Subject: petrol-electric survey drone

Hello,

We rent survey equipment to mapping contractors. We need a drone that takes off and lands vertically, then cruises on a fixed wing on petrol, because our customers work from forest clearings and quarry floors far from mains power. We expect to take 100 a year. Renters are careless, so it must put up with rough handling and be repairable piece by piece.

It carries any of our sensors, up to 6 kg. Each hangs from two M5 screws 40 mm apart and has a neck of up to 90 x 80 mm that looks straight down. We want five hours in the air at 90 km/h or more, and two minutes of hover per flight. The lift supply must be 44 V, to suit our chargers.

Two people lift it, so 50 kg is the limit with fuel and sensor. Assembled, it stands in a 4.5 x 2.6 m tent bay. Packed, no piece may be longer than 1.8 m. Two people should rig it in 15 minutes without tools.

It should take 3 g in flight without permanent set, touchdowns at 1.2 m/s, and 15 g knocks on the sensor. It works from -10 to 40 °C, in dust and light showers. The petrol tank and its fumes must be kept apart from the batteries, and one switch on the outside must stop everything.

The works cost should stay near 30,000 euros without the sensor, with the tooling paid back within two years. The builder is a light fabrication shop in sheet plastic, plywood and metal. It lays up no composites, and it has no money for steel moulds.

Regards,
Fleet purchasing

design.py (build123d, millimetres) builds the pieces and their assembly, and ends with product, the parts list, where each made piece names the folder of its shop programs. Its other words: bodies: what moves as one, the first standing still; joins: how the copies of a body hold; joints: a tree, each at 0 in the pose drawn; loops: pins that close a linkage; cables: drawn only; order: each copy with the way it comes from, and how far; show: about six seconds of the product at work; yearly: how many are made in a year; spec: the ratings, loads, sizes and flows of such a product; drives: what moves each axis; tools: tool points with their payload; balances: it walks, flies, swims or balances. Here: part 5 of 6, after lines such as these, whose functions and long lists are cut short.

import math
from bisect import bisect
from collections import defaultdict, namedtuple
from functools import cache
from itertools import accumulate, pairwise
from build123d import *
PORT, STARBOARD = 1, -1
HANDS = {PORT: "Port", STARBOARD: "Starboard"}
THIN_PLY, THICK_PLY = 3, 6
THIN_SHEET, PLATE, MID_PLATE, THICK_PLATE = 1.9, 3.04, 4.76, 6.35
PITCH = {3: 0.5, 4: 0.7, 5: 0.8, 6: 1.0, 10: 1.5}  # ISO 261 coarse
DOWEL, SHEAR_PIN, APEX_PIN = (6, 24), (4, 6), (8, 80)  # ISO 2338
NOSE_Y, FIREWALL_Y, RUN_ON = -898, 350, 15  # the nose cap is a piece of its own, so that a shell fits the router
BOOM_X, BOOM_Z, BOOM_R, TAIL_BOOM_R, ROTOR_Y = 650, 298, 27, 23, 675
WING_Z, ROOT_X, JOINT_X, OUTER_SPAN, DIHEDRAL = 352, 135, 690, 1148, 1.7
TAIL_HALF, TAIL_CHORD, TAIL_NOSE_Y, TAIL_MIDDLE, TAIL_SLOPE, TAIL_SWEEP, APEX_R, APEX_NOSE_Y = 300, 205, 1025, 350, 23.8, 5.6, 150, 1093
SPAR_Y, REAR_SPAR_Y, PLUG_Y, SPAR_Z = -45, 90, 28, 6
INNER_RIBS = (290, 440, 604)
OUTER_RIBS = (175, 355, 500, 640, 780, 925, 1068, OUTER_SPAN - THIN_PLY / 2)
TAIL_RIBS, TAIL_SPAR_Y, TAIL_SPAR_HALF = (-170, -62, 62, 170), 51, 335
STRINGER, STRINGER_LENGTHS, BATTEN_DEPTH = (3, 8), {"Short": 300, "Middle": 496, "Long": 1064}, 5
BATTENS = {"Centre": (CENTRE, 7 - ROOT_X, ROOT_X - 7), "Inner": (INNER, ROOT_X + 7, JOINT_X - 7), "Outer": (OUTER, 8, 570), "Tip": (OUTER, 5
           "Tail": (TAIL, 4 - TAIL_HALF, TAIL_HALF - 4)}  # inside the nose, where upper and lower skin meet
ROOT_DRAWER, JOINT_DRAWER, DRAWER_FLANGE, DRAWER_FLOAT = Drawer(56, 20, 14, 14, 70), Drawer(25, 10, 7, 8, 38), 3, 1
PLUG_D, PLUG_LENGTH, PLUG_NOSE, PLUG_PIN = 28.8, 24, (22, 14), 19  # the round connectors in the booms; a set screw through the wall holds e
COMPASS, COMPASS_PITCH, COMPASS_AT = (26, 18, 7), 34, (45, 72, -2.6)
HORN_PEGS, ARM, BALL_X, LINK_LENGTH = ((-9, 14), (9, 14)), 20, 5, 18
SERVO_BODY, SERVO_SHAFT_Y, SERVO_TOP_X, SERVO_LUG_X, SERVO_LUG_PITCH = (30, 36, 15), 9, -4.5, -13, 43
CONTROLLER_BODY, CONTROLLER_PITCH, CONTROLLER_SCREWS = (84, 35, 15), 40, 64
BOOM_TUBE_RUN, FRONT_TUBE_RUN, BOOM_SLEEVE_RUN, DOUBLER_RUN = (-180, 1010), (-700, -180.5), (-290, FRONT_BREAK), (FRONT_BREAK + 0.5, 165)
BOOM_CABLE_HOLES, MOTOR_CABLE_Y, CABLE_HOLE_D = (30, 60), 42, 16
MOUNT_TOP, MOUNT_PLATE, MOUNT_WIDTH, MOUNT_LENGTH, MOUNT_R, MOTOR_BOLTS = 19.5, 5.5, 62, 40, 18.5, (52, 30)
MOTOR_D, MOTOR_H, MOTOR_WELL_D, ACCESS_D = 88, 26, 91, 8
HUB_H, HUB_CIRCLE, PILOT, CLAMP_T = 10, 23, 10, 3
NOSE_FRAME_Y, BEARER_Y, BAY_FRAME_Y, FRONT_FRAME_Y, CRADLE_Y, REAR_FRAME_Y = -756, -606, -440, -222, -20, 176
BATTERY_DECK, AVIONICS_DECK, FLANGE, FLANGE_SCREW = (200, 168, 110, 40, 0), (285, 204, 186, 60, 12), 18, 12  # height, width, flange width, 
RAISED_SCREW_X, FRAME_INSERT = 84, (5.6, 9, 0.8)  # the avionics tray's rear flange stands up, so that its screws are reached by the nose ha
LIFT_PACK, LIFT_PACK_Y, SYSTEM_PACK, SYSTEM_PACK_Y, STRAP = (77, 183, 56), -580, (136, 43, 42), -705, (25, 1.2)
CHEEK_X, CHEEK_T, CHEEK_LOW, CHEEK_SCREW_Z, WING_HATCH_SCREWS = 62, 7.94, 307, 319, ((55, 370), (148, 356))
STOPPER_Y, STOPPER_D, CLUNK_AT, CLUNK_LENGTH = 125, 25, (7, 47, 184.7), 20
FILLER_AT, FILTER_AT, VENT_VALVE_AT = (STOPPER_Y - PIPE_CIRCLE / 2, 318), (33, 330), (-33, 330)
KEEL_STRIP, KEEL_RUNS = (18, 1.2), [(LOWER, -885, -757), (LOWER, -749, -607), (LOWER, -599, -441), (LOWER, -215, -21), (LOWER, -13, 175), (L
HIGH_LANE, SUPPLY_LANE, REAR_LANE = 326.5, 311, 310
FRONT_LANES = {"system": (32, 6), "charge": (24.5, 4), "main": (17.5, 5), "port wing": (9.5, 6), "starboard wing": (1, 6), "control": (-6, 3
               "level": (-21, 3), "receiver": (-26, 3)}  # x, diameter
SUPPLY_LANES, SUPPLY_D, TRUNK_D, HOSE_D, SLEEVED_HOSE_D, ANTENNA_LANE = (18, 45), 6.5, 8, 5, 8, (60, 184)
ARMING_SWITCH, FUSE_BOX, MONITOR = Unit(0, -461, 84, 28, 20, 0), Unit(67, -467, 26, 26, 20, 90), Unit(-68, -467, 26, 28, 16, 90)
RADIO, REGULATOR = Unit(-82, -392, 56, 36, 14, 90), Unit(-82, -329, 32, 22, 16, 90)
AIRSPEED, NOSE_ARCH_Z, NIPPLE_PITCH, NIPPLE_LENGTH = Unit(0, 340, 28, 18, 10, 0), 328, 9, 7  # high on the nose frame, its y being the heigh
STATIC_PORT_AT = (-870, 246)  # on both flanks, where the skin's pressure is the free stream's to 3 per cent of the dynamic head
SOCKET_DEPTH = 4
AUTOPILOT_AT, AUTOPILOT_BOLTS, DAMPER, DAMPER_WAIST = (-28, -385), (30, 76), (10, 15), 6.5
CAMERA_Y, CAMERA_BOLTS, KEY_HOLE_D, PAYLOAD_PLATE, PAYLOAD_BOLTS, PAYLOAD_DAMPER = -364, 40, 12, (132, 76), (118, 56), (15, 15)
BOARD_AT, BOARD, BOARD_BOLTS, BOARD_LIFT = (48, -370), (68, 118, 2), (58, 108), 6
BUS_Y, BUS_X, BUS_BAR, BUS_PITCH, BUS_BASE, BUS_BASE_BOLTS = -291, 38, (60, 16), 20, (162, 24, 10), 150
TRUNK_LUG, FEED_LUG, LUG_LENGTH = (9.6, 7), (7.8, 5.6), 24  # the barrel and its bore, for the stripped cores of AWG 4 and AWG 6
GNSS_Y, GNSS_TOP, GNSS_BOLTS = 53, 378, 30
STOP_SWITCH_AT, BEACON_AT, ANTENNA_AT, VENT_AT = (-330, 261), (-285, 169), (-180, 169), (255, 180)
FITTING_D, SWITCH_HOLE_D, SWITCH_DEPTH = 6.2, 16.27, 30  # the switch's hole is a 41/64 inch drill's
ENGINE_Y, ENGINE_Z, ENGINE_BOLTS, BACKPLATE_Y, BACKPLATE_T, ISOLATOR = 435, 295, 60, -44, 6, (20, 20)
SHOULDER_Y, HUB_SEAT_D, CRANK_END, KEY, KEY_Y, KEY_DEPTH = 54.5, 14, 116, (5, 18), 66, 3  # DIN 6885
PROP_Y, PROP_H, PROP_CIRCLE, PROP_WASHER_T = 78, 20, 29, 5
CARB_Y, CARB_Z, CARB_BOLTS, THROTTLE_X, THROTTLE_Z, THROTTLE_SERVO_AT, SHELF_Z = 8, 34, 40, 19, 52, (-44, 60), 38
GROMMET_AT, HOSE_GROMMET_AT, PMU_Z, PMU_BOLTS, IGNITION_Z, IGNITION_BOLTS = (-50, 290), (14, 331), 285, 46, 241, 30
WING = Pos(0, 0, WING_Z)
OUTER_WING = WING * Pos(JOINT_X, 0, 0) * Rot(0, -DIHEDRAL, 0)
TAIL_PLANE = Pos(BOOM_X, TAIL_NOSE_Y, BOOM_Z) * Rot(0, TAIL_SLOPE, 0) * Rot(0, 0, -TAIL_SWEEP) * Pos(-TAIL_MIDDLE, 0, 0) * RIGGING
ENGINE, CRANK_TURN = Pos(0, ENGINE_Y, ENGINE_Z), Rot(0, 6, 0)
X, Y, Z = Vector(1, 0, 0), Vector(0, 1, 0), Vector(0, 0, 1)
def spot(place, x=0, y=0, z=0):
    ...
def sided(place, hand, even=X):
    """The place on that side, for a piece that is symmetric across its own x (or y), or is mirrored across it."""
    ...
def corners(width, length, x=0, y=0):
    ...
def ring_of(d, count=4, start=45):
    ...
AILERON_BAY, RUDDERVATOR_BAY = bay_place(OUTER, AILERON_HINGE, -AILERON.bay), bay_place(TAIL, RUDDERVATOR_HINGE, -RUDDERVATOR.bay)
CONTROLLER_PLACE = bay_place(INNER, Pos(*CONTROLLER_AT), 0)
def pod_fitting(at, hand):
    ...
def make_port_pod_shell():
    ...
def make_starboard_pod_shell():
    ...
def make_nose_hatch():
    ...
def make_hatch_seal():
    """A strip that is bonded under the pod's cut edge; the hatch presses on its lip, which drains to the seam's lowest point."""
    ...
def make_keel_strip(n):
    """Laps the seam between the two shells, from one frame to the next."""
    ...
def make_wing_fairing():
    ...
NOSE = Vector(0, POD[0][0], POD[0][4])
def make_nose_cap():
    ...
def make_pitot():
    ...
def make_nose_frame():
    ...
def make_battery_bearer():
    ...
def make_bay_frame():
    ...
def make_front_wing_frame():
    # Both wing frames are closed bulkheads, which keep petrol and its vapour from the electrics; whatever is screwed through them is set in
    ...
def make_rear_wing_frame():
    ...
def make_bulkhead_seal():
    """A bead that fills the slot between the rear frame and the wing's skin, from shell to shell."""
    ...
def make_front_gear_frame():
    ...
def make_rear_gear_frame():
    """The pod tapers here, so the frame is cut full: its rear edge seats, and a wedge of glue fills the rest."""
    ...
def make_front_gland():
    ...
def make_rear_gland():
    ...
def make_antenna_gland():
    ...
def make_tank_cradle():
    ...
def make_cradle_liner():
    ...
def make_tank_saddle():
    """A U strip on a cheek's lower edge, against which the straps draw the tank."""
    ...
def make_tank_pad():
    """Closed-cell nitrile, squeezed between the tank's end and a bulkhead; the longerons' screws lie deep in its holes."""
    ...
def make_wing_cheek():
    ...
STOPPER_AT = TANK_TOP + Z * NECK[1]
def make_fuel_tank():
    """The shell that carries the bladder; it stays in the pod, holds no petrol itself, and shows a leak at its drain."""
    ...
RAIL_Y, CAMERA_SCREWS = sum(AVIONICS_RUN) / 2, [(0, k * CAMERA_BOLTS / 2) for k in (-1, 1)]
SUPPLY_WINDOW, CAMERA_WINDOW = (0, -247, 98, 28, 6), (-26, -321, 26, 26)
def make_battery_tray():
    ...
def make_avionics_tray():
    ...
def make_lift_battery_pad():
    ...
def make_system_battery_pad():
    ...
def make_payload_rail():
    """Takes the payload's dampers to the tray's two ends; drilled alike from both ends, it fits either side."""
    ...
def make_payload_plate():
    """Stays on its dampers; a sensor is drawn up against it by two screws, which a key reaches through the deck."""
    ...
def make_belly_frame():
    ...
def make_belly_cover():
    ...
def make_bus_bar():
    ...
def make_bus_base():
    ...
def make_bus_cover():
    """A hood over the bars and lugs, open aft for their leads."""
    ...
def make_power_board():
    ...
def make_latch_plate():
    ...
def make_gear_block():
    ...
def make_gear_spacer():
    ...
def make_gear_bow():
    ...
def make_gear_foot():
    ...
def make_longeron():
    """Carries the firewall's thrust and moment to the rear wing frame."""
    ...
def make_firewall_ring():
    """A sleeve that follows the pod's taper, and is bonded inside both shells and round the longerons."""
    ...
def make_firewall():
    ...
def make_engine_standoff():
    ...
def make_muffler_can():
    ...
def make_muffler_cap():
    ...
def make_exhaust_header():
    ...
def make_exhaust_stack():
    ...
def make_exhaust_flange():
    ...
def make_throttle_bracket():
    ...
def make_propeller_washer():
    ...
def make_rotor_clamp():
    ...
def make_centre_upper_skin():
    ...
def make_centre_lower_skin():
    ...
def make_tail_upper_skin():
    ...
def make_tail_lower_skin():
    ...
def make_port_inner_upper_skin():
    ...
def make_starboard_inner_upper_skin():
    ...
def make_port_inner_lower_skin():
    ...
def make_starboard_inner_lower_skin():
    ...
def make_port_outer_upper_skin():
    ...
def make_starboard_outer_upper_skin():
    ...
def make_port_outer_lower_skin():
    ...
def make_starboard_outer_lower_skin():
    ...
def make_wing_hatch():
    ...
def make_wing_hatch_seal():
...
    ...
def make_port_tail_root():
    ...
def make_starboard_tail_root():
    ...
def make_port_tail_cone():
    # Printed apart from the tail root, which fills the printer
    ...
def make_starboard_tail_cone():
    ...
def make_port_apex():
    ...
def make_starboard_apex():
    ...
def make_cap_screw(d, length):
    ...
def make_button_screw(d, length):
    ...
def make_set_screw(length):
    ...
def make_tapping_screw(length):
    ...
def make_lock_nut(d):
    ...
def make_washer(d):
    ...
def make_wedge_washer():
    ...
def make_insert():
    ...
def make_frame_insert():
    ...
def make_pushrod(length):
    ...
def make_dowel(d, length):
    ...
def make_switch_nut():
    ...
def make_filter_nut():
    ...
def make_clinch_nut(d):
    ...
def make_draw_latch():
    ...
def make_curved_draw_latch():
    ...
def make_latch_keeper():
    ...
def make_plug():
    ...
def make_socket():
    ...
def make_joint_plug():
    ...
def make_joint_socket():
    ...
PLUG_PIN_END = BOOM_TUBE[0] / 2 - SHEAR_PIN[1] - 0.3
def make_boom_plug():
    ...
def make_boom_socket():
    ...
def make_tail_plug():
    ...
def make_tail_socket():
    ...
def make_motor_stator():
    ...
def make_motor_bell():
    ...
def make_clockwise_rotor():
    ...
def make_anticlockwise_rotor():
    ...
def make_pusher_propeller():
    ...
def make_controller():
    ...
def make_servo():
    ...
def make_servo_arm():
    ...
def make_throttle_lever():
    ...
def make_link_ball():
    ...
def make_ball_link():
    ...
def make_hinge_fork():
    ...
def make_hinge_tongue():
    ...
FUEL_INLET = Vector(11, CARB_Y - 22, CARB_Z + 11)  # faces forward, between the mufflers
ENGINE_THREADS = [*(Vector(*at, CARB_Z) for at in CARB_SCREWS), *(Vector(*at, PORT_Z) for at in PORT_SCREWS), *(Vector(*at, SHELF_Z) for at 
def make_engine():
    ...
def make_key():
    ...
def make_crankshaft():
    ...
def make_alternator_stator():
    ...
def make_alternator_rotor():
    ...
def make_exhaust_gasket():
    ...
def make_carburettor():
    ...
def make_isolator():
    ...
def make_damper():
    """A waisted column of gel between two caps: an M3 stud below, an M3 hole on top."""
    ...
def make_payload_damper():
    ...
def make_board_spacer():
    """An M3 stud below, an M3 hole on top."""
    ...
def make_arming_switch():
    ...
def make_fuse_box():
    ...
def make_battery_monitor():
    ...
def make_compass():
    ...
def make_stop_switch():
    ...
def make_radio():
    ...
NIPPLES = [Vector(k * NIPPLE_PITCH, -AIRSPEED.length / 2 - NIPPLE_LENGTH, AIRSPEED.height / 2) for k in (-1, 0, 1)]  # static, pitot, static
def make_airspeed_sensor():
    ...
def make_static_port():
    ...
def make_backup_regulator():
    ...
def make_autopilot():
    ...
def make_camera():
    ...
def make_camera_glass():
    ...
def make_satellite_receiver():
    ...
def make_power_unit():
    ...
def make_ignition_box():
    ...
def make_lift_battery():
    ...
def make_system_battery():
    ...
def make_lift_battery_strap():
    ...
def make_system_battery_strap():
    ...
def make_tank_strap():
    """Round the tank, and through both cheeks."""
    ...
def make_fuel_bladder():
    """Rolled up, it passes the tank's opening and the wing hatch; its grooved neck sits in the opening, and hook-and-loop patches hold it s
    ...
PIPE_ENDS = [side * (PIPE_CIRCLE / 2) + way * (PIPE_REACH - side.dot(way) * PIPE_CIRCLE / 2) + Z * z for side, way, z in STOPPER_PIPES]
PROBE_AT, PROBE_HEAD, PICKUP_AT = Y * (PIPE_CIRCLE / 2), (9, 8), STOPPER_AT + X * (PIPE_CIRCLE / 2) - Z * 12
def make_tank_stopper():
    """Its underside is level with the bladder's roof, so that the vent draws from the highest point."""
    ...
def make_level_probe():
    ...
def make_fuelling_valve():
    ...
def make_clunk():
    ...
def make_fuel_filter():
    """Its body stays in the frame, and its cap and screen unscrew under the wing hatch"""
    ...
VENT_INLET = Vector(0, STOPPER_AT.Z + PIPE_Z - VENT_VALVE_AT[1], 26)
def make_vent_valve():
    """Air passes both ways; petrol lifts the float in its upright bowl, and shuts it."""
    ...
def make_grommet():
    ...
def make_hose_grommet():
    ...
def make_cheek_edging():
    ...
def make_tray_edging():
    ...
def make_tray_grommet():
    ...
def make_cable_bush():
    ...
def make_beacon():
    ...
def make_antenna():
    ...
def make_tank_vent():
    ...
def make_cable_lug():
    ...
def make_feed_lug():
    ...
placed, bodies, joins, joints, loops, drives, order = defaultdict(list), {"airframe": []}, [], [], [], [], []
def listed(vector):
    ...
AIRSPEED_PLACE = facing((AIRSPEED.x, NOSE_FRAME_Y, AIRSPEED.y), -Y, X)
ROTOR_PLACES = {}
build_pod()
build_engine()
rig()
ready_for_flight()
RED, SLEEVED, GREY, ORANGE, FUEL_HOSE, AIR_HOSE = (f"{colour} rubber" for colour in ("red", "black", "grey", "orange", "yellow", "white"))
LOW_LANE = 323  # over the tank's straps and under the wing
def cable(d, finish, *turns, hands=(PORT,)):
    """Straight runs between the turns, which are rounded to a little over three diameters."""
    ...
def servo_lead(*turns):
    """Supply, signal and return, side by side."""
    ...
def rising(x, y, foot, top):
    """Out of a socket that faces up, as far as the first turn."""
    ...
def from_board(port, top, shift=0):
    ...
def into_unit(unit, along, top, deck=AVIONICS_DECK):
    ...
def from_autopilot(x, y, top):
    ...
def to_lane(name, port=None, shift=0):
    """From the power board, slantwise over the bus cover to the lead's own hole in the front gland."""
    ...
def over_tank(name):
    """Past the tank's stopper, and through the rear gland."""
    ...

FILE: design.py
def into_wing(x, y, socket_y, socket_z, hand=PORT, lane=LOW_LANE):
    """Up behind the joiner, through the cheek, and into the root's socket."""
    back = ROOT_X - THICK_PLY - DRAWER_FLANGE - ROOT_DRAWER.back
    return [(x, SPAR_Y + 6, lane), (x, y - 2, 349), (hand * (CHEEK_X + 16), y, 351), (hand * back, PLUG_Y + socket_y, WING_Z + SPAR_Z + socket_z)]


def wire_lift_supply():
    pack_end, lug_end = LIFT_PACK_Y + LIFT_PACK[1] / 2, BUS_Y + LUG_LENGTH
    lug_z, feed_z = (AVIONICS_DECK[0] + BUS_BASE[2] + THICK_PLATE + barrel / 2 for barrel, _ in (TRUNK_LUG, FEED_LUG))
    (inner, outer), switch_back, drop = SUPPLY_LANES, ARMING_SWITCH.y + ARMING_SWITCH.length / 2, BUS_Y + 52
    cable(TRUNK_D, RED, (27.5, pack_end, 253.5), (27.5, pack_end + 27.5, 253.5), (-27.5, pack_end + 27.5, 253.5), (-27.5, pack_end, 253.5))
    # Plus and minus run side by side under the avionics, so that their fields cancel, and 5 clear of the largest sensor's neck
    cable(TRUNK_D, RED, (-29, switch_back, 212), (-29, -427, 212), (-60, -407.2, 214), (-60, -322, 216), (BUS_X, drop, 236), (BUS_X, drop, lug_z), (BUS_X, lug_end, lug_z))
    cable(TRUNK_D, SLEEVED, (-38, switch_back, 212), (-38, -431.5, 212), (-69, -411.7, 214), (-69, -312, 216), (-BUS_X, drop, 236), (-BUS_X, drop, lug_z), (-BUS_X, lug_end, lug_z))
    for hand, colour, crossing in ((PORT, RED, SUPPLY_LANE), (STARBOARD, SLEEVED, SUPPLY_LANE + 7.5)):
        cable(TRUNK_D, colour, (34, pack_end, 245), (34, ARMING_SWITCH.y, 245), (34, ARMING_SWITCH.y, BATTERY_DECK[0] + ARMING_SWITCH.height - SOCKET_DEPTH), hands=[hand])
        cable(SUPPLY_D, colour, (BUS_X + BUS_PITCH, lug_end, feed_z), (BUS_X + BUS_PITCH, -258, feed_z), (outer, -232, SUPPLY_LANE), (outer, -205, SUPPLY_LANE), (49, -120, LOW_LANE),
              *into_wing(49, 11, -18, -2), hands=[hand])
        cable(SUPPLY_D, colour, (inner, lug_end, feed_z), (inner, -258, feed_z), (inner, -236, SUPPLY_LANE), (inner, -203, SUPPLY_LANE), (8, -190, crossing), (-40, -150, crossing), (-40, -112, LOW_LANE),
              *into_wing(-40, 20, -6, -2, STARBOARD), hands=[hand])


def wire_avionics():
    pack_x, pack_end, unit_face = SYSTEM_PACK[0] / 2, LIFT_PACK_Y + LIFT_PACK[1] / 2, FIREWALL_Y - PLATE - 80

    def from_fuse(along, top, across=0):
        return [(x + across, y, z) for x, y, z in into_unit(FUSE_BOX, along, top, BATTERY_DECK)[::-1]]

    cable(6, RED, (pack_x, SYSTEM_PACK_Y, 232), (92, SYSTEM_PACK_Y, 232), (101, -560, 212), (101, FUSE_BOX.y, 212), (FUSE_BOX.x + FUSE_BOX.length / 2, FUSE_BOX.y, 212))
    cable(4, RED, (ARMING_SWITCH.width / 2, -473, 212), (FUSE_BOX.x - FUSE_BOX.length / 2, -473, 212))
    cable(6, RED, *from_fuse(-6, 245), (97, -466, 297), (97, -330, 312), (70, -300, 325), (32, -262, HIGH_LANE), *over_tank("system"), (14, 240, 275), (14, unit_face, 275))
    cable(4, RED, *from_fuse(-0.5, 245), (89, -458, 297), (89, -334, 319), (68, -310, HIGH_LANE), (24.5, -266, HIGH_LANE), *over_tank("charge"), (12, 235, 289), (12, unit_face, 289))
    cable(4, RED, *from_fuse(4, 274), (-92, -455, 274), (-92, -452, 300), (-92, -385, 314), *into_unit(REGULATOR, -6, 314))
    cable(2.5, RED, *from_fuse(7.5, 235), (41, -448, 280), (41, -448, 312), *from_board("battery", 312)[::-1])
    cable(4, RED, *from_board("backup", 309), (-30, -312, 312), *into_unit(REGULATOR, 8, 314))
    cable(5, RED, *to_lane("main"), *over_tank("main"), (4, 235, 303), (4, unit_face, 303))
    cable(3, GREY, *to_lane("control"), *over_tank("control"), (-12, 235, 303), (-12, unit_face, 303))
    cable(3, GREY, *from_board("arming", 312), (12, -447, 312), (12, -447, 238), *into_unit(ARMING_SWITCH, 12, 226, BATTERY_DECK))
    cable(4, GREY, (MONITOR.x, pack_end, 245), *into_unit(MONITOR, -6, 245, BATTERY_DECK))
    cable(4, GREY, (50, pack_end, 251), (50, MONITOR.y, 251), (25, MONITOR.y, 265), *into_unit(MONITOR, 0, 265, BATTERY_DECK))
    cable(3, GREY, *into_unit(MONITOR, 6, 240, BATTERY_DECK)[::-1], (-62, -446, 262), (-58, -446, 322), (-58, -385, 328), *from_autopilot(-13, 12, 328)[::-1])
    cable(4, GREY, *from_board("autopilot", 334), (8, -369, 334), *from_autopilot(13, 12, 334)[::-1])
    cable(3, GREY, *from_board("camera", 305), (12, -330, 305), *rising(*CAMERA_WINDOW[:2], 245, 305)[::-1], (CAMERA_WINDOW[0], CAMERA_Y + 30, 245))
    cable(3, GREY, *from_autopilot(-13, 20, 324), *into_unit(RADIO, 8, 324))
    cable(3, GREY, spot(AIRSPEED_PLACE, -5, 0, AIRSPEED.height - SOCKET_DEPTH), spot(AIRSPEED_PLACE, -5, 0, 22), (-45, -778, 312), (-70, -740, 290), (-98, -640, 250), (-101, -530, 255),
          (-98, -452, 296), (-97, -425, 311), (-70, -357, 324), *from_autopilot(-13, 28, 324)[::-1])
    cable(3, GREY, *from_autopilot(0, 28, HIGH_LANE), (-26, -320, HIGH_LANE), (-26, -30, HIGH_LANE), (-20, 10, 335), *rising(-10, GNSS_Y - 8, GNSS_TOP - 15, 340)[::-1])
    probe = STOPPER_AT + PROBE_AT + Z * (5 + PROBE_HEAD[1])
    cable(3, GREY, *from_autopilot(13, 28, HIGH_LANE), (-21, -315, HIGH_LANE), (-21, -30, HIGH_LANE), (-21, 10, 329), (-12, 60, 340), (0, probe.Y, 340), probe)
    for hand, side in HANDS.items():
        name = f"{side.lower()} wing"
        cable(6, GREY, *to_lane(name), *into_wing(FRONT_LANES[name][0], 29, 12, 2, hand, HIGH_LANE))
    stop, beacon, antenna = pod_fitting(STOP_SWITCH_AT, STARBOARD), pod_fitting(BEACON_AT, PORT), pod_fitting(ANTENNA_AT, PORT)
    cable(4, GREY, spot(stop, z=-SWITCH_DEPTH), spot(stop, z=-45), (-80, -416, 255), (111, -418, 255), (108, -418, 316), *from_board("stop", 316)[::-1])
    cable(3, GREY, spot(beacon, z=-6), spot(beacon, z=-25), (112, -395, 230), (117, -426, 250), (108, -427, 310), *from_board("beacon", 310)[::-1])
    lane_x, lane_z = ANTENNA_LANE
    cable(3, SLEEVED, spot(antenna, z=-4.5) - Y * 3, (lane_x, -208, lane_z), (lane_x, -276, lane_z), (-60, -278, 195), (-107, -370, 250), (-107, -372, 320), *into_unit(RADIO, 18, 320))
    _, total, static = (spot(AIRSPEED_PLACE, *at) for at in NIPPLES)
    port = pod_fitting(STATIC_PORT_AT, PORT)
    cable(4, AIR_HOSE, NOSE + Y * 18, NOSE + Y * 80, total - Z * 30, total)
    cable(4, AIR_HOSE, spot(port, z=-12), spot(port, z=-30), static - Z * 30, static, hands=HANDS)


def wire_engine():
    (x, z), (filter_x, filter_z), (hose_x, hose_z), box_back = GROMMET_AT, FILTER_AT, HOSE_GROMMET_AT, FIREWALL_Y + 26

    def to_engine(name, shift, rise):
        return [*to_lane(name, "engine", shift), *over_tank(name), (x - 3, 300, z + rise), (x - 3, 365, z + rise)]

    cable(3, GREY, *to_engine("ignition", 3, -2.5), (x - 3, 365, IGNITION_Z), (-28, 365, IGNITION_Z))
    cable(3, GREY, *to_engine("throttle", -3, 2.5), (x + 5, 372, ENGINE_Z + THROTTLE_SERVO_AT[1]), spot(ENGINE, THROTTLE_X + SERVO_TOP_X - SERVO_BODY[0], -63, THROTTLE_SERVO_AT[1]))
    cable(6, SLEEVED, spot(ENGINE, 0, 36, -30), (-8, 453, 250), (x + 3, 405, 249), (x + 3, 372, z), (x + 3, 322, z), (-23, 322, z))
    cable(3, GREY, (6, box_back, 246), *rising(6, ENGINE_Y, ENGINE_Z - 30.4, 246)[::-1])
    cable(5, SLEEVED, spot(ENGINE, 126.1, -24.5, -7.3), (122, 390, 281.5), (70, 395, 236), (20, 396, 236), (20, box_back, 236), hands=HANDS)

    pickup, vent, filler = (STOPPER_AT + end for end in PIPE_ENDS)
    outlet, valve, inlet = pod_fitting(VENT_AT, STARBOARD), pod_fitting(FILLER_AT, STARBOARD), spot(ENGINE, *FUEL_INLET)
    clunk = Vector(CLUNK_AT) + Y * CLUNK_LENGTH
    cable(HOSE_D, FUEL_HOSE, PICKUP_AT, PICKUP_AT - Z * 102, clunk + Y * 20, clunk)
    cable(HOSE_D, FUEL_HOSE, pickup, (filter_x, STOPPER_Y, filter_z), (filter_x, REAR_FRAME_Y - 26, filter_z))
    # One length in a fire sleeve from filter to carburettor, with a slack bow for the engine's shake, and 35 clear of each muffler
    cable(SLEEVED_HOSE_D, ORANGE, (filter_x, REAR_FRAME_Y + 24, filter_z), (filter_x, 225, filter_z), (2, 275, filter_z), (hose_x, 320, hose_z), (hose_x, 360, hose_z),
          (hose_x - 1, 386, inlet.Z), inlet - Y * 12, inlet)
    vent_x, vent_z = VENT_VALVE_AT
    cable(HOSE_D, FUEL_HOSE, vent, (vent_x, STOPPER_Y, vent.Z), (vent_x, REAR_FRAME_Y - VENT_INLET.Z, vent.Z))
    cable(HOSE_D, FUEL_HOSE, (vent_x, REAR_FRAME_Y + 24, vent_z), (vent_x, 250, vent_z), (vent_x, 250, 225), spot(outlet, z=-28), spot(outlet, z=-12))
    cable(HOSE_D, FUEL_HOSE, spot(valve, z=-20), spot(valve, z=-28), (-CHEEK_X - 3, filler.Y, filler.Z - 4), filler - X * 22, filler)


def to_servo(bay, inboard):
    """The last turns of a lead that comes from the side inboard of the bay's own x, to the foot of the servo."""
    foot = SERVO_TOP_X - SERVO_BODY[0]
    turns = [(50, -28, 13), (foot + 20, -30, 13), (foot - 12, -30, 13), (foot - 12, -10, 13)] if inboard > 0 else [(-55, -10, 13)]
    return [spot(bay, *p) for p in (*turns, (foot, -10, 13))]

def wire_wing(hand):
    def across(*turns):
        return [(hand * x, y, z) for x, y, z in turns]

    root, joint, z = ROOT_X + THICK_PLY + DRAWER_FLANGE + ROOT_DRAWER.back, THICK_PLY + DRAWER_FLANGE + JOINT_DRAWER.back, WING_Z + SPAR_Z
    bay, floor, (front_hole, rear_hole) = WING * CONTROLLER_PLACE, BOOM_Z - 9.3, BOOM_CABLE_HOLES
    front, rear = ([spot(bay, k * CONTROLLER_BODY[0] / 2, y, 11) for k in (-1, 1)] for y in (-CONTROLLER_PITCH / 2, CONTROLLER_PITCH / 2))
    for shift, (supply, _) in ((-16, front), (16, rear)):
        cable(8, RED, *across((root, PLUG_Y + shift, z - 2), (300, PLUG_Y + shift, z), (450, supply.Y, z - 2), supply - X * 9, supply))
    well = BOOM_X - 3.5
    cable(7, ORANGE, *across(front[1], (590, 10, 349), (633, front_hole, 351), (well, front_hole, 321.3), (well, front_hole, floor), (BOOM_X - 8.8, -5, BOOM_Z - 5.5), (BOOM_X - 8.8, -40, BOOM_Z - 5),
                             (BOOM_X, FRONT_TUBE_RUN[1] + PLUG_LENGTH, BOOM_Z)))
    cable(7, ORANGE, *across((BOOM_X, FRONT_TUBE_RUN[1] - PLUG_LENGTH, BOOM_Z), *rising(BOOM_X, MOTOR_CABLE_Y - ROTOR_Y - 2, BOOM_Z + MOUNT_TOP, floor)[::-1]))
    cable(7, ORANGE, *across(rear[1], (595, 51, 349), (633, rear_hole - 2, 352), (well, rear_hole, 320.5), (well, rear_hole, floor), (BOOM_X - 9, 115, BOOM_Z - 3), (BOOM_X - 9, 150, BOOM_Z - 3),
                             *rising(BOOM_X, ROTOR_Y - MOTOR_CABLE_Y + 2, BOOM_Z + MOUNT_TOP, floor)[::-1]))
    servo_lead(*across((root, PLUG_Y, z + 3), (JOINT_X - joint, PLUG_Y, z + 3)))
    cable(3, GREY, *across((root, PLUG_Y - 6, z + 3), (JOINT_X - joint, PLUG_Y - 6, z + 3)))
    servo_lead(*across((root, PLUG_Y + 6, z + 3), (600, 42, z + 4), (BOOM_X + 12, 50, z + 2), (BOOM_X + 12, rear_hole, 331), (BOOM_X + 3.5, rear_hole + 1, 315), (BOOM_X + 6, rear_hole + 3, BOOM_Z + 2),
                           (BOOM_X + 8, 150, BOOM_Z + 2), (BOOM_X + 8, ROTOR_Y + 30, BOOM_Z + 2), (BOOM_X, BOOM_TUBE_RUN[1] - PLUG_LENGTH, BOOM_Z)))
    cable(3, GREY, *across((JOINT_X + joint, PLUG_Y - 6, z), spot(OUTER_WING, OUTER_RIBS[0], 20, 5), spot(OUTER_WING, OUTER_RIBS[2], 20, 5), spot(OUTER_WING, OUTER_RIBS[3], 21, 4),
                           spot(OUTER_WING, 720, 17, 6), spot(OUTER_WING, OUTER_RIBS[4], 26, 3), spot(OUTER_WING, OUTER_RIBS[-2], 54, 0),
                           spot(OUTER_WING, OUTER_SPAN - 20, 64, 2), spot(OUTER_WING, OUTER_SPAN + 6, 71, 2), *(spot(OUTER_WING * COMPASS_PLACE, 0, y, 5.5) for y in (22, COMPASS[1] / 2))))
    servo_lead(*across((JOINT_X + joint, PLUG_Y, z), spot(OUTER_WING, OUTER_RIBS[0], 30, 6), spot(OUTER_WING, OUTER_RIBS[3] - 20, 36, 4)),
          *to_servo(sided(OUTER_WING * AILERON_BAY, hand), -hand))
    servo_lead(*across((BOOM_X, BOOM_TUBE_RUN[1] + PLUG_LENGTH, BOOM_Z), (BOOM_X, 1075, BOOM_Z), *(spot(TAIL_PLANE, x, TAIL_SPAR_Y + 40) for x in (TAIL_MIDDLE - 6, TAIL_RIBS[-1] - 20))),
          *to_servo(sided(TAIL_PLANE, hand) * RUDDERVATOR_BAY, hand))


wire_lift_supply()
wire_avionics()
wire_engine()
for wing in HANDS:
    wire_wing(wing)


def copies(name, piece):
    return [place * piece for place in placed[name]]


if __name__ == "__main__":
    assembly = Compound(children=[
        *copies("Front wing frame", make_front_wing_frame()),  # Front wing frame
        *copies("Gear block", make_gear_block()),  # Gear block
        *copies("Front gland", make_front_gland()),  # Front gland
        *copies("Antenna gland", make_antenna_gland()),  # Antenna gland
        *copies("Frame insert", make_frame_insert()),  # Frame insert
        *copies("Front gear frame", make_front_gear_frame()),  # Front gear frame
        *copies("Wing cheek", make_wing_cheek()),  # Wing cheek
        *copies("Cheek edging", make_cheek_edging()),  # Cheek edging
        *copies("Avionics tray", make_avionics_tray()),  # Avionics tray
        *copies("Tray edging", make_tray_edging()),  # Tray edging
        *copies("Tray grommet", make_tray_grommet()),  # Tray grommet
        *copies("Payload damper", make_payload_damper()),  # Payload damper
        *copies("Payload rail", make_payload_rail()),  # Payload rail
        *copies("Radio", make_radio()),  # Radio
        *copies("Airspeed sensor", make_airspeed_sensor()),  # Airspeed sensor
        *copies("Backup regulator", make_backup_regulator()),  # Backup regulator
        *copies("Damper", make_damper()),  # Damper
        *copies("Autopilot", make_autopilot()),  # Autopilot
        *copies("Board spacer", make_board_spacer()),  # Board spacer
        *copies("Power board", make_power_board()),  # Power board
        *copies("Bus base", make_bus_base()),  # Bus base
        *copies("Bus bar", make_bus_bar()),  # Bus bar
        *copies("Cable lug", make_cable_lug()),  # Cable lug
        *copies("Feed lug", make_feed_lug()),  # Feed lug
        *copies("Bus cover", make_bus_cover()),  # Bus cover
        *copies("Bay frame", make_bay_frame()),  # Bay frame
        *copies("Battery tray", make_battery_tray()),  # Battery tray
        *copies("Arming switch", make_arming_switch()),  # Arming switch
        *copies("Fuse box", make_fuse_box()),  # Fuse box
        *copies("Battery monitor", make_battery_monitor()),  # Battery monitor
        *copies("Nose frame", make_nose_frame()),  # Nose frame
        *copies("Battery bearer", make_battery_bearer()),  # Battery bearer
        *copies("Rear wing frame", make_rear_wing_frame()),  # Rear wing frame
        *copies("Rear gland", make_rear_gland()),  # Rear gland
        *copies("Rear gear frame", make_rear_gear_frame()),  # Rear gear frame
        *copies("Longeron", make_longeron()),  # Longeron
        *copies("Fuel tank", make_fuel_tank()),  # Fuel tank
        *copies("Fuel bladder", make_fuel_bladder()),  # Fuel bladder
        *copies("Tank saddle", make_tank_saddle()),  # Tank saddle
        *copies("Tank pad", make_tank_pad()),  # Tank pad
        *copies("Tank strap", make_tank_strap()),  # Tank strap
        *copies("Clunk", make_clunk()),  # Clunk
        *copies("Tank stopper", make_tank_stopper()),  # Tank stopper
        *copies("Level probe", make_level_probe()),  # Level probe
        *copies("Tank cradle", make_tank_cradle()),  # Tank cradle
        *copies("Cradle liner", make_cradle_liner()),  # Cradle liner
        *copies("Starboard pod shell", make_starboard_pod_shell()),  # Starboard pod shell
        *copies("Latch plate", make_latch_plate()),  # Latch plate
        *copies("Keel strip 1", make_keel_strip(0)),  # Keel strip 1
        *copies("Keel strip 2", make_keel_strip(1)),  # Keel strip 2
        *copies("Keel strip 3", make_keel_strip(2)),  # Keel strip 3
        *copies("Keel strip 4", make_keel_strip(3)),  # Keel strip 4
        *copies("Keel strip 5", make_keel_strip(4)),  # Keel strip 5
        *copies("Keel strip 6", make_keel_strip(5)),  # Keel strip 6
        *copies("Keel strip 7", make_keel_strip(6)),  # Keel strip 7
        *copies("Keel strip 8", make_keel_strip(7)),  # Keel strip 8
        *copies("Fuelling valve", make_fuelling_valve()),  # Fuelling valve
        *copies("Stop switch", make_stop_switch()),  # Stop switch
        *copies("Switch nut", make_switch_nut()),  # Switch nut
        *copies("Tank vent", make_tank_vent()),  # Tank vent
        *copies("Vent valve", make_vent_valve()),  # Vent valve
        *copies("Static port", make_static_port()),  # Static port
        *copies("Nose cap", make_nose_cap()),  # Nose cap
        *copies("Firewall ring", make_firewall_ring()),  # Firewall ring
        *copies("Pitot", make_pitot()),  # Pitot
        *copies("Belly frame", make_belly_frame()),  # Belly frame
        *copies("Insert", make_insert()),  # Insert
        *copies("Wood insert", make_insert()),  # Wood insert
        *copies("Port pod shell", make_port_pod_shell()),  # Port pod shell
        *copies("Beacon", make_beacon()),  # Beacon
        *copies("Antenna", make_antenna()),  # Antenna
        *copies("Hatch seal", make_hatch_seal()),  # Hatch seal
        *copies("Gear spacer", make_gear_spacer()),  # Gear spacer
        *copies("Gear bow", make_gear_bow()),  # Gear bow
        *copies("Gear foot", make_gear_foot()),  # Gear foot
        *copies("Centre lower skin", make_centre_lower_skin()),  # Centre lower skin
        *copies("Bulkhead seal", make_bulkhead_seal()),  # Bulkhead seal
        *copies("Centre joiner", make_centre_joiner()),  # Centre joiner
        *copies("Rear joiner", make_rear_joiner()),  # Rear joiner
        *copies("Centre rib", make_centre_rib()),  # Centre rib
        *copies("Root connector seat", make_root_connector_seat()),  # Root connector seat
        *copies("Joint connector seat", make_joint_connector_seat()),  # Joint connector seat
        *copies("Socket", make_socket()),  # Socket
        *copies("Centre upper skin", make_centre_upper_skin()),  # Centre upper skin
        *copies("Wing fairing", make_wing_fairing()),  # Wing fairing
        *copies("Wing hatch seal", make_wing_hatch_seal()),  # Wing hatch seal
        *copies("Centre nose batten", make_nose_batten("Centre")),  # Centre nose batten
        *copies("Inner nose batten", make_nose_batten("Inner")),  # Inner nose batten
        *copies("Outer nose batten", make_nose_batten("Outer")),  # Outer nose batten
        *copies("Tip nose batten", make_nose_batten("Tip")),  # Tip nose batten
        *copies("Tail nose batten", make_nose_batten("Tail")),  # Tail nose batten
        *copies("Short stringer", make_stringer("Short")),  # Short stringer
        *copies("Middle stringer", make_stringer("Middle")),  # Middle stringer
        *copies("Long stringer", make_stringer("Long")),  # Long stringer
        *copies("Short stringer tape", make_stringer_tape("Short")),  # Short stringer tape
        *copies("Middle stringer tape", make_stringer_tape("Middle")),  # Middle stringer tape
        *copies("Long stringer tape", make_stringer_tape("Long")),  # Long stringer tape
        *copies("Firewall", make_firewall()),  # Firewall
        *copies("Ignition box", make_ignition_box()),  # Ignition box
        *copies("Isolator", make_isolator()),  # Isolator
        *copies("Fuel filter", make_fuel_filter()),  # Fuel filter
        *copies("Filter nut", make_filter_nut()),  # Filter nut
        *copies("Power unit", make_power_unit()),  # Power unit
        *copies("Grommet", make_grommet()),  # Grommet
        *copies("Hose grommet", make_hose_grommet()),  # Hose grommet
        *copies("Engine standoff", make_engine_standoff()),  # Engine standoff
        *copies("Engine", make_engine()),  # Engine
        *copies("Crankshaft", make_crankshaft()),  # Crankshaft
        *copies("Key", make_key()),  # Key
        *copies("Alternator stator", make_alternator_stator()),  # Alternator stator
        *copies("Alternator rotor", make_alternator_rotor()),  # Alternator rotor
        *copies("Throttle bracket", make_throttle_bracket()),  # Throttle bracket
        *copies("Servo", make_servo()),  # Servo
        *copies("Servo arm", make_servo_arm()),  # Servo arm
        *copies("Carburettor", make_carburettor()),  # Carburettor
        *copies("Throttle lever", make_throttle_lever()),  # Throttle lever
        *copies("Ball link", make_ball_link()),  # Ball link
        *copies("Link ball", make_link_ball()),  # Link ball
        *copies("Exhaust gasket", make_exhaust_gasket()),  # Exhaust gasket
        *copies("Muffler can", make_muffler_can()),  # Muffler can
        *copies("Muffler cap", make_muffler_cap()),  # Muffler cap
        *copies("Exhaust stack", make_exhaust_stack()),  # Exhaust stack
        *copies("Exhaust header", make_exhaust_header()),  # Exhaust header
        *copies("Exhaust flange", make_exhaust_flange()),  # Exhaust flange
        *copies("Wedge washer", make_wedge_washer()),  # Wedge washer
        *copies("Inner spar", make_inner_spar()),  # Inner spar
        *copies("Inner root rib", make_inner_root_rib()),  # Inner root rib
        *copies("Inner rib 1", make_inner_rib(0)),  # Inner rib 1
        *copies("Inner rib 2", make_inner_rib(1)),  # Inner rib 2
        *copies("Inner rib 3", make_inner_rib(2)),  # Inner rib 3
        *copies("Boom rib", make_boom_rib()),  # Boom rib
        *copies("Inner end rib", make_inner_end_rib()),  # Inner end rib
        *copies("Inner rear spar", make_inner_rear_spar()),  # Inner rear spar
        *copies("Rear pin", make_rear_pin()),  # Rear pin
        *copies("Plug", make_plug()),  # Plug
        *copies("Joint plug", make_joint_plug()),  # Joint plug
        *copies("Joint socket", make_joint_socket()),  # Joint socket
        *copies("Joiner bush", make_joiner_bush()),  # Joiner bush
        *copies("Rear bush", make_rear_bush()),  # Rear bush
        *copies("Port inner lower skin", make_port_inner_lower_skin()),  # Port inner lower skin
        *copies("Port controller frame", make_port_controller_frame()),  # Port controller frame
        *copies("Port inner upper skin", make_port_inner_upper_skin()),  # Port inner upper skin
        *copies("Controller plate", make_controller_plate()),  # Controller plate
        *copies("Controller", make_controller()),  # Controller
        *copies("Boom tube", make_boom_tube()),  # Boom tube
        *copies("Boom doubler", make_boom_doubler()),  # Boom doubler
        *copies("Boom plug", make_boom_plug()),  # Boom plug
        *copies("Boom socket", make_boom_socket()),  # Boom socket
        *copies("Tail plug", make_tail_plug()),  # Tail plug
        *copies("Tail socket", make_tail_socket()),  # Tail socket
        *copies("Port pylon", make_port_pylon()),  # Port pylon
        *copies("Boom former", make_boom_former()),  # Boom former
        *copies("Rear bulb former", make_rear_bulb_former()),  # Rear bulb former
        *copies("Front bolt sleeve", make_front_bolt_sleeve()),  # Front bolt sleeve
        *copies("Rear bolt sleeve", make_rear_bolt_sleeve()),  # Rear bolt sleeve
        *copies("Motor mount", make_motor_mount()),  # Motor mount
        *copies("Cable bush", make_cable_bush()),  # Cable bush
        *copies("Rear collar", make_rear_collar()),  # Rear collar
        *copies("Rear boom lower shell", make_rear_boom_lower_shell()),  # Rear boom lower shell
        *copies("Rear boom upper shell", make_rear_boom_upper_shell()),  # Rear boom upper shell
        *copies("Motor stator", make_motor_stator()),  # Motor stator
        *copies("Motor bell", make_motor_bell()),  # Motor bell
        *copies("Outer joiner", make_outer_joiner()),  # Outer joiner
        *copies("Outer root rib", make_outer_root_rib()),  # Outer root rib
        *copies("Outer spar", make_outer_spar()),  # Outer spar
        *copies("Spar bush", make_spar_bush()),  # Spar bush
        *copies("Outer rib 1", make_outer_rib(0)),  # Outer rib 1
        *copies("Outer rib 2", make_outer_rib(1)),  # Outer rib 2
        *copies("Outer rib 3", make_outer_rib(2)),  # Outer rib 3
        *copies("Outer rib 4", make_outer_rib(3)),  # Outer rib 4
        *copies("Outer rib 5", make_outer_rib(4)),  # Outer rib 5
        *copies("Outer rib 6", make_outer_rib(5)),  # Outer rib 6
        *copies("Outer rib 7", make_outer_rib(6)),  # Outer rib 7
        *copies("Outer rib 8", make_outer_rib(7)),  # Outer rib 8
        *copies("Aileron spar", make_aileron_spar()),  # Aileron spar
        *copies("Port outer lower skin", make_port_outer_lower_skin()),  # Port outer lower skin
        *copies("Port servo frame", make_port_servo_frame()),  # Port servo frame
        *copies("Port outer upper skin", make_port_outer_upper_skin()),  # Port outer upper skin
        *copies("Port wing tip", make_port_wing_tip()),  # Port wing tip
        *copies("Compass", make_compass()),  # Compass
        *copies("Aileron", make_aileron()),  # Aileron
        *copies("Aileron horn", make_aileron_horn()),  # Aileron horn
        *copies("Hinge fork", make_hinge_fork()),  # Hinge fork
        *copies("Hinge tongue", make_hinge_tongue()),  # Hinge tongue
        *copies("Servo cover", make_servo_cover()),  # Servo cover
        *copies("Draw latch", make_draw_latch()),  # Draw latch
        *copies("Latch keeper", make_latch_keeper()),  # Latch keeper
        *copies("Front boom tube", make_front_boom_tube()),  # Front boom tube
        *copies("Boom sleeve", make_boom_sleeve()),  # Boom sleeve
        *copies("Port boom collar", make_port_boom_collar()),  # Port boom collar
        *copies("Front bulb former", make_front_bulb_former()),  # Front bulb former
        *copies("Front boom lower shell", make_front_boom_lower_shell()),  # Front boom lower shell
        *copies("Front boom upper shell", make_front_boom_upper_shell()),  # Front boom upper shell
        *copies("Starboard inner lower skin", make_starboard_inner_lower_skin()),  # Starboard inner lower skin
        *copies("Starboard controller frame", make_starboard_controller_frame()),  # Starboard controller frame
        *copies("Starboard inner upper skin", make_starboard_inner_upper_skin()),  # Starboard inner upper skin
        *copies("Starboard pylon", make_starboard_pylon()),  # Starboard pylon
        *copies("Starboard outer lower skin", make_starboard_outer_lower_skin()),  # Starboard outer lower skin
        *copies("Starboard servo frame", make_starboard_servo_frame()),  # Starboard servo frame
        *copies("Starboard outer upper skin", make_starboard_outer_upper_skin()),  # Starboard outer upper skin
        *copies("Starboard wing tip", make_starboard_wing_tip()),  # Starboard wing tip
        *copies("Starboard boom collar", make_starboard_boom_collar()),  # Starboard boom collar
        *copies("Tail spar", make_tail_spar()),  # Tail spar
        *copies("Tail end rib", make_tail_end_rib()),  # Tail end rib
        *copies("Tail rib", make_tail_rib()),  # Tail rib
        *copies("Ruddervator spar", make_ruddervator_spar()),  # Ruddervator spar
        *copies("Tail lower skin", make_tail_lower_skin()),  # Tail lower skin
        *copies("Tail servo frame", make_tail_servo_frame()),  # Tail servo frame
        *copies("Tail upper skin", make_tail_upper_skin()),  # Tail upper skin
        *copies("Port tail root", make_port_tail_root()),  # Port tail root
        *copies("Port tail cone", make_port_tail_cone()),  # Port tail cone
        *copies("Port apex", make_port_apex()),  # Port apex
        *copies("Ruddervator", make_ruddervator()),  # Ruddervator
        *copies("Ruddervator horn", make_ruddervator_horn()),  # Ruddervator horn
        *copies("Starboard tail root", make_starboard_tail_root()),  # Starboard tail root
        *copies("Starboard tail cone", make_starboard_tail_cone()),  # Starboard tail cone
        *copies("Starboard apex", make_starboard_apex()),  # Starboard apex
        *copies("Curved draw latch", make_curved_draw_latch()),  # Curved draw latch
        *copies("Clockwise rotor", make_clockwise_rotor()),  # Clockwise rotor
        *copies("Rotor clamp", make_rotor_clamp()),  # Rotor clamp
        *copies("Anticlockwise rotor", make_anticlockwise_rotor()),  # Anticlockwise rotor
        *copies("Pusher propeller", make_pusher_propeller()),  # Pusher propeller
        *copies("Propeller washer", make_propeller_washer()),  # Propeller washer
        *copies("Payload plate", make_payload_plate()),  # Payload plate
        *copies("Camera", make_camera()),  # Camera
        *copies("Belly cover", make_belly_cover()),  # Belly cover
        *copies("Camera glass", make_camera_glass()),  # Camera glass
        *copies("Lift battery pad", make_lift_battery_pad()),  # Lift battery pad
        *copies("System battery pad", make_system_battery_pad()),  # System battery pad
        *copies("Lift battery", make_lift_battery()),  # Lift battery
        *copies("Lift battery strap", make_lift_battery_strap()),  # Lift battery strap
        *copies("System battery", make_system_battery()),  # System battery
        *copies("System battery strap", make_system_battery_strap()),  # System battery strap
        *copies("Wing hatch", make_wing_hatch()),  # Wing hatch
        *copies("Satellite receiver", make_satellite_receiver()),  # Satellite receiver
        *copies("Nose hatch", make_nose_hatch()),  # Nose hatch
        *copies("Button screw M3x12", make_button_screw(3, 12)),  # Button screw M3x12
        *copies("Button screw M3x14", make_button_screw(3, 14)),  # Button screw M3x14
        *copies("Button screw M3x6", make_button_screw(3, 6)),  # Button screw M3x6
        *copies("Button screw M3x8", make_button_screw(3, 8)),  # Button screw M3x8
        *copies("Button screw M4x10", make_button_screw(4, 10)),  # Button screw M4x10
        *copies("Button screw M4x12", make_button_screw(4, 12)),  # Button screw M4x12
        *copies("Button screw M4x18", make_button_screw(4, 18)),  # Button screw M4x18
        *copies("Button screw M4x8", make_button_screw(4, 8)),  # Button screw M4x8
        *copies("Button screw M5x12", make_button_screw(5, 12)),  # Button screw M5x12
        *copies("Button screw M5x20", make_button_screw(5, 20)),  # Button screw M5x20
        *copies("Button screw M5x8", make_button_screw(5, 8)),  # Button screw M5x8
        *copies("Cap screw M3x10", make_cap_screw(3, 10)),  # Cap screw M3x10
        *copies("Cap screw M3x16", make_cap_screw(3, 16)),  # Cap screw M3x16
        *copies("Cap screw M3x5", make_cap_screw(3, 5)),  # Cap screw M3x5
        *copies("Cap screw M4x10", make_cap_screw(4, 10)),  # Cap screw M4x10
        *copies("Cap screw M4x12", make_cap_screw(4, 12)),  # Cap screw M4x12
        *copies("Cap screw M5x14", make_cap_screw(5, 14)),  # Cap screw M5x14
        *copies("Cap screw M5x35", make_cap_screw(5, 35)),  # Cap screw M5x35
        *copies("Cap screw M6x70", make_cap_screw(6, 70)),  # Cap screw M6x70
        *copies("Cap screw M6x80", make_cap_screw(6, 80)),  # Cap screw M6x80
        *copies("Clinch nut M3", make_clinch_nut(3)),  # Clinch nut M3
        *copies("Clinch nut M4", make_clinch_nut(4)),  # Clinch nut M4
        *copies("Dowel 4x6", make_dowel(*SHEAR_PIN)),  # Dowel 4x6
        *copies("Dowel 6x24", make_dowel(*DOWEL)),  # Dowel 6x24
        *copies("Dowel 8x80", make_dowel(*APEX_PIN)),  # Dowel 8x80
        *copies("Lock nut M10", make_lock_nut(10)),  # Lock nut M10
        *copies("Lock nut M3", make_lock_nut(3)),  # Lock nut M3
        *copies("Lock nut M4", make_lock_nut(4)),  # Lock nut M4
        *copies("Lock nut M5", make_lock_nut(5)),  # Lock nut M5
        *copies("Pushrod M3x29", make_pushrod(29)),  # Pushrod M3x29
        *copies("Pushrod M3x35", make_pushrod(35)),  # Pushrod M3x35
        *copies("Pushrod M3x46", make_pushrod(46)),  # Pushrod M3x46
        *copies("Set screw M4x12", make_set_screw(12)),  # Set screw M4x12
        *copies("Set screw M4x6", make_set_screw(6)),  # Set screw M4x6
        *copies("Tapping screw 2.9x13", make_tapping_screw(13)),  # Tapping screw 2.9x13
        *copies("Tapping screw 2.9x8", make_tapping_screw(8)),  # Tapping screw 2.9x8
        *copies("Tapping screw 2.9x9.5", make_tapping_screw(9.5)),  # Tapping screw 2.9x9.5
        *copies("Washer M4", make_washer(4)),  # Washer M4
        *copies("Washer M5", make_washer(5)),  # Washer M5
        *copies("Washer M6", make_washer(6)),  # Washer M6
    ])


def made(material, finish, *names):
    return {name: {"folder": name.lower().replace(" ", "_"), "material": material, "finish": finish} for name in names}


def handed(*names):
    return [f"{side} {name}" for name in names for side in HANDS.values()]


def bought(what, finish, material, grams, *threads):
    return {"bought": what, "finish": finish, "material": material, "grams": grams, **({"threads": list(threads)} if threads else {})}


def thread(d, start, way, length, male=False, fine=None):
    return {"male": male, "d": d, "pitch": fine or PITCH[d], "from": listed(Vector(start)), "to": listed(Vector(start) + way * length)}


def rotors_at(angle):
    return {name: -angle if clockwise else angle for name, (_, clockwise) in ROTOR_PLACES.items()}


SURFACES_NEUTRAL = {f"{side.lower()} {kind}": 0 for side in HANDS.values() for kind in ("aileron", "ruddervator")}
STANDARDS = {"Cap screw": "ISO4762", "Button screw": "ISO7380", "Set screw": "ISO4026", "Tapping screw": "TAPPING", "Lock nut": "ISO10511", "Washer": "ISO7089",
             "Pushrod": "ROD", "Dowel": "ISO2338", "Clinch nut": "CLINCH"}
WHITE, BLACK, ALLOY, STEEL = "white paint", "black plastic", "aluminium", "stainless steel 304"  # the paint is two-pack polyurethane, which keeps petrol off the skins
MOTOR = "brushless outrunner motor 88 mm, 160 rpm/V, 44 V 3.5 kW"
TWIN = "two-stroke opposed twin engine 60 cc 4.5 kW"
ALTERNATOR, CARBURETTOR = "starter-alternator 500 W", "diaphragm carburettor with air filter"
SERVO, LINK, PIN_HINGE = "sealed brushless servo 15 mm, 8 V, 3 N m, with arm", "ball link M3", "pinned point hinge 4.8 mm"
LATCH = "over-centre draw latch 50 mm, with keeper"
PLUG_THREAD, SOCKET_THREAD = (thread(4, (0, PLUG_D / 2, k * PLUG_PIN), -Y, PLUG_D / 2 - PLUG_PIN_END) for k in (-1, 1))

product = {
    "name": "Gasoline-electric VTOL fixed-wing survey drone",
    "yearly": 100,
    "pieces": {
        **made("PET", WHITE, *handed("pod shell")),  # polyester, which petrol does not craze
        **made("PC", WHITE, "Nose hatch"),
        **made("PET", "white plastic", *(f"Keel strip {n + 1}" for n in range(len(KEEL_RUNS)))),
        **made("ASA", WHITE, *handed("inner upper skin", "inner lower skin", "outer upper skin", "outer lower skin"), "Centre upper skin", "Centre lower skin",
               "Tail upper skin", "Tail lower skin", "Front boom upper shell", "Front boom lower shell", "Rear boom upper shell", "Rear boom lower shell"),
        **made("PA12", WHITE, *handed("wing tip", "pylon", "boom collar", "tail root", "tail cone", "apex"), "Nose cap", "Wing hatch", "Belly cover", "Rear collar", "Servo cover",
               "Wing fairing", "Aileron horn", "Ruddervator horn"),
        **made("PA12", "light grey plastic", *handed("servo frame", "controller frame"), "Tail servo frame", "Belly frame", "Bus base", "Bus cover", "Firewall ring"),
        **made("plywood", "plywood", "Nose frame", "Battery bearer", "Bay frame", "Front wing frame", "Rear wing frame", "Front gear frame", "Rear gear frame", "Tank cradle",
               "Centre rib", "Inner root rib", "Inner end rib", "Root connector seat", "Joint connector seat",
               "Outer root rib", *(f"Inner rib {n + 1}" for n in range(len(INNER_RIBS))), *(f"Outer rib {n + 1}" for n in range(len(OUTER_RIBS))),
               "Tail rib", "Tail end rib", "Boom former", "Front bulb former", "Rear bulb former"),
        **made("cedar", WHITE, "Aileron", "Ruddervator", "Aileron spar", "Ruddervator spar"),
        **made("cedar", "cedar", *(f"{kind} stringer" for kind in STRINGER_LENGTHS), *(f"{name} nose batten" for name in BATTENS)),
        **made("phenolic laminate", "#7a5230 plastic", "Joiner bush", "Rear bush"),
        **made("rubber NBR", "black rubber", "Front gland", "Rear gland", "Antenna gland"),
        **made("rubber NBR", "white rubber", "Gear foot"),
        **made("aluminium 7075-T6", ALLOY, "Centre joiner", "Rear joiner", "Inner spar", "Inner rear spar", "Outer spar", "Tail spar", "Boom tube", "Front boom tube", "Boom sleeve", "Boom doubler"),
        **made("aluminium 6061-T6", ALLOY, "Outer joiner", "Front bolt sleeve", "Rear bolt sleeve", "Wing cheek", "Boom rib", "Motor mount", "Gear block", "Gear spacer", "Firewall", "Longeron", "Engine standoff",
               "Rear pin", "Spar bush", "Propeller washer", "Payload plate", "Payload rail", "Latch plate", "Controller plate"),
        **made("aluminium 6061-T6", "black anodised aluminium", "Rotor clamp", "Pitot"),
        **made("aluminium 7075-T6", WHITE, "Gear bow"),
        **made("aluminium 5052-H32", ALLOY, "Battery tray", "Avionics tray", "Throttle bracket"),
        **made(STEEL, STEEL, "Muffler can", "Muffler cap", "Exhaust header", "Exhaust stack", "Exhaust flange"),
        **made("copper", "tin", "Bus bar"),
        **made("HDPE", "#e8e4d0 plastic", "Fuel tank"),
        **made("foam", "black foam", "Lift battery pad", "System battery pad", "Tank pad"),
        **made("FR4", "green plastic", "Power board"),
        **{name: {"bought": f"{code} {name.split()[-1]}"} for name in placed for kind, code in STANDARDS.items() if name.startswith(kind)},
        "Insert": {"bought": "INSERT M3x6"},
        "Wood insert": bought("knurled press-in nut for plywood, M3 x 6", "brass", "brass", 0.3, thread(3, (0, 0, 0), -Z, 6)),
        "Frame insert": bought("knurled press-in nut for plywood, with collar, M4 x 6", "brass", "brass", 1, thread(4, (0, 0, FRAME_INSERT[2]), -Z, THICK_PLY + FRAME_INSERT[2])),
        "Key": bought("parallel key DIN 6885 A 5 x 5 x 18", "steel", "steel", 3),
        "Wedge washer": bought("wedge-lock washer pair M4", STEEL, STEEL, 0.4),
        "Filter nut": {"bought": "ISO4035 M10x1"},  # with a fine thread it is ISO 8675
        "Stop switch": bought("flush latching push switch 16 mm, three poles, of which two open and one closes when pressed, 24 V 5 A", STEEL, STEEL, 14, thread(16, (0, 0, 0), -Z, 12, True, fine=1)),
        "Switch nut": bought("panel nut M16 x 1, 19 across flats", "brass", "brass", 3, thread(16, (0, 0, 0), Z, 3, fine=1)),
        "Motor stator": bought(MOTOR, "#26282b paint", ALLOY, 340, *(thread(4, at, Z, 7) for at in corners(*MOTOR_BOLTS))),
        "Motor bell": bought(MOTOR, "#151618 paint", ALLOY, 210, *(thread(4, (*at, MOTOR_H), -Z, 6.5) for at in ring_of(HUB_CIRCLE))),
        "Clockwise rotor": bought("carbon propeller 26 x 8.5 in, clockwise", "#2a2b2e plastic", "carbon fibre", 75),
        "Anticlockwise rotor": bought("carbon propeller 26 x 8.5 in, anticlockwise", "#2a2b2e plastic", "carbon fibre", 75),
        "Pusher propeller": bought("carbon pusher propeller 20 x 12 in", "#2a2b2e plastic", "carbon fibre", 130),
        "Controller": bought("sensorless brushless motor controller 12S 120 A, with a settable limit to its supply current", "#26282b paint", ALLOY, 110, *(thread(3, (k * CONTROLLER_SCREWS / 2, 0, 0), Z, 6) for k in (-1, 1))),
        "Engine": bought(TWIN, "#3c3d40 paint", ALLOY, 1590, *(thread(4, p, -Z, 8) for p in ENGINE_THREADS)),
        "Crankshaft": bought(TWIN, "steel", "steel", 110, thread(10, (0, CRANK_END, 0), -Y, 18, True)),
        "Exhaust gasket": bought("copper engine exhaust gasket, 17 mm port, 48 mm centres", "copper", "copper", 5),
        "Alternator stator": bought(ALTERNATOR, "copper", "steel", 260),
        "Alternator rotor": bought(ALTERNATOR, "#3a3b3e paint", ALLOY, 240, *(thread(5, (x, PROP_Y, z), -Y, 14) for x, z in ring_of(PROP_CIRCLE))),
        "Carburettor": bought(CARBURETTOR, "#55575a paint", ALLOY, 110),
        "Throttle lever": bought(CARBURETTOR, "steel", "steel", 10, thread(3, (1.5, 0, -ARM), -X, 3)),
        "Ignition box": bought("twin capacitor ignition 8 V 1 A, with Hall pickup", ALLOY, ALLOY, 140, *(thread(4, (k * IGNITION_BOLTS / 2, 0, 0), Z, 7) for k in (-1, 1))),
        "Isolator": bought("silicone bobbin mount 20 x 20 in a snubbing cup, hexagon end plates, M5 studs", "black rubber", "silicone", 27,
                           thread(5, (0, 0, 0), -Z, 10, True), thread(5, (0, 0, ISOLATOR[1]), Z, 10, True)),
        "Damper": bought("silicone gel mount 10 x 15, 0.4 N/mm, M3 male and female", "#3c78b4 rubber", "silicone", 2, thread(3, (0, 0, 0), -Z, 5, True), thread(3, (0, 0, DAMPER[1]), -Z, 4.5)),
        "Payload damper": bought("fail-safe rubber bobbin mount 15 x 15 with interlocked ends, M4 female", "#3c78b4 rubber", "rubber", 8, thread(4, (0, 0, 0), Z, 6), thread(4, (0, 0, PAYLOAD_DAMPER[1]), -Z, 6)),

        "Board spacer": bought("spacer M3 x 6, male and female", "brass", "brass", 1, thread(3, (0, 0, 0), -Z, 5, True), thread(3, (0, 0, BOARD_LIFT), -Z, 5.5)),
        "Servo": bought(SERVO, "#26282b paint", ALLOY, 38),
        "Servo arm": bought(SERVO, ALLOY, ALLOY, 4, thread(3, (1.5, 0, -ARM), -X, 3)),
        "Ball link": bought(LINK, ALLOY, ALLOY, 1.3, thread(3, (0, LINK_LENGTH, 0), -Y, 11)),
        "Link ball": bought(LINK, "brass", "brass", 1),
        "Hinge fork": bought(PIN_HINGE, "white plastic", "PA6", 0.4),
        "Hinge tongue": bought(PIN_HINGE, "white plastic", "PA6", 0.4),
        "Draw latch": bought(LATCH, "blackened steel", STEEL, 10),
        "Curved draw latch": bought(LATCH, "blackened steel", STEEL, 10),
        "Latch keeper": bought(LATCH, "blackened steel", STEEL, 3),
        "Plug": bought("floating blind-mate drawer plug, 4 x 100 A and 16 x 7.5 A contacts", BLACK, "PA6", 42),
        "Socket": bought("floating blind-mate drawer socket, 4 x 100 A and 16 x 7.5 A contacts, with a potted back and a seal round its mouth", BLACK, "PA6", 46),
        "Joint plug": bought("floating blind-mate drawer plug, 8 x 7.5 A contacts", BLACK, "PA6", 7),
        "Joint socket": bought("floating blind-mate drawer socket, 8 x 7.5 A contacts", BLACK, "PA6", 7),
        "Boom plug": bought("keyed round blind-mate plug with floating insert, three 6 mm contacts of 120 A", BLACK, "PA6", 24, PLUG_THREAD),
        "Boom socket": bought("keyed round blind-mate socket with floating insert, three 6 mm contacts of 120 A", BLACK, "PA6", 24, SOCKET_THREAD),
        "Tail plug": bought("keyed round blind-mate plug with floating insert, 3 x 13 A contacts", BLACK, "PA6", 11, PLUG_THREAD),
        "Tail socket": bought("keyed round blind-mate socket with floating insert, 3 x 13 A contacts", BLACK, "PA6", 11, SOCKET_THREAD),
        "Lift battery": bought("lithium polymer battery 6S 22.2 V 12 Ah 30C, with balance lead and thermistor", "#30343c plastic", "plastic", 1610),
        "Battery monitor": bought("CAN battery monitor and balancer for two 6S packs, with thermistor inputs", BLACK, "plastic", 20),
        "System battery": bought("lithium polymer battery 6S 22.2 V 3.3 Ah, with protection and thermistor", "#30343c plastic", "plastic", 500),
        "Lift battery strap": bought("hook-and-loop strap 25 x 500", "black fabric", "fabric", 10),
        "System battery strap": bought("hook-and-loop strap 25 x 250", "black fabric", "fabric", 5),
        "Tank strap": bought("webbing strap 25 x 700", "black fabric", "fabric", 16),
        "Arming switch": bought("solid-state anti-spark contactor 60 V 400 A, with fuse, current sensor and 5 V enable", "#a02820 plastic", ALLOY, 150),
        "Fuse box": bought("covered blade fuse box 58 V, with a 40 A and two 10 A fuses", BLACK, "PA6", 26),
        "Power unit": bought("power management unit 500 W: rectifier, starter drive with its relay and propeller parking, 12S and 6S chargers, 8.4 V 20 A from alternator or battery",
                             "#26282b paint", ALLOY, 470, *(thread(4, (k * PMU_BOLTS / 2, 0, 0), Z, 7) for k in (-1, 1))),
        "Backup regulator": bought("switching regulator 6S to 7.4 V 15 A", "#26282b paint", ALLOY, 32),
        "Autopilot": bought("autopilot 5 V 2.5 W, with inertial unit, barometer and two CAN ports", "#e07020 plastic", ALLOY, 95),
        "Compass": bought("sealed CAN magnetometer 5 V", "white plastic", "plastic", 8),
        "Radio": bought("data radio 900 MHz 5 V 1.5 W", "#26282b paint", ALLOY, 55),
        "Airspeed sensor": bought("CAN airspeed sensor and barometer 5 V, with one pitot and two joined static nipples", BLACK, "plastic", 12),
        "Static port": bought("flush static port for 2.5 mm hose", WHITE, ALLOY, 0.6),
        "Satellite receiver": bought("RTK satellite receiver with antenna 5 V", BLACK, "plastic", 50, *(thread(3, (k * GNSS_BOLTS / 2, 0, 0), -Z, 7) for k in (-1, 1))),
        "Camera": bought("mapping camera 61 MP with 35 mm lens, 8 V 8 W", BLACK, ALLOY, 520, *(thread(5, at, -Z, 8) for at in CAMERA_SCREWS)),
        "Camera glass": bought("optical window 44 x 2", "clear", "glass", 8),
        "Beacon": bought("LED beacon 5 V 0.5 W", "#6f93dc plastic", "PC", 8),
        "Antenna": bought("puck antenna 900 MHz", "white plastic", "plastic", 14),
        "Cable lug": bought("crimp ring lug AWG 4 (21 mm2) M5", "tin", "copper", 7),
        "Feed lug": bought("crimp ring lug AWG 6 (13 mm2) M5", "tin", "copper", 5),
        "Fuel bladder": bought("petrol bladder 8.3 l of nitrile-coated fabric, with a neck for a 25 mm stopper", "black rubber", "rubber NBR", 130),
        "Tank saddle": bought("nitrile sponge edge cushion for 8 mm plate", "black foam", "foam", 9),
        "Cradle liner": bought("self-adhesive nitrile foam tape 6 x 3", "black foam", "foam", 1),
        "Bulkhead seal": bought("fuel-proof polysulphide sealant", "grey rubber", "rubber", 2),
        "Vent valve": bought("bulkhead float vent valve for 3 mm hose, with 0.1 bar relief", ALLOY, ALLOY, 14, thread(10, (0, 0, 0), -Z, 16, True, fine=1)),
        "Tank stopper": bought("expanding tank stopper 25 mm, with pickup, vent and filler pipes", "black rubber", "rubber NBR", 26),
        "Level probe": bought("capacitive fuel level probe 6 x 130, 5 V", ALLOY, ALLOY, 12),
        "Fuelling valve": bought("dry-break fuelling valve for 3 mm hose", ALLOY, ALLOY, 7, thread(10, (0, 0, 0), -Z, 12, True, fine=1)),
        "Hatch seal": bought("self-adhesive rubber sealing strip 13 x 1.2", "grey rubber", "rubber", 28),
        "Wing hatch seal": bought("self-adhesive rubber sealing strip 13 x 1.2", "grey rubber", "rubber", 11),
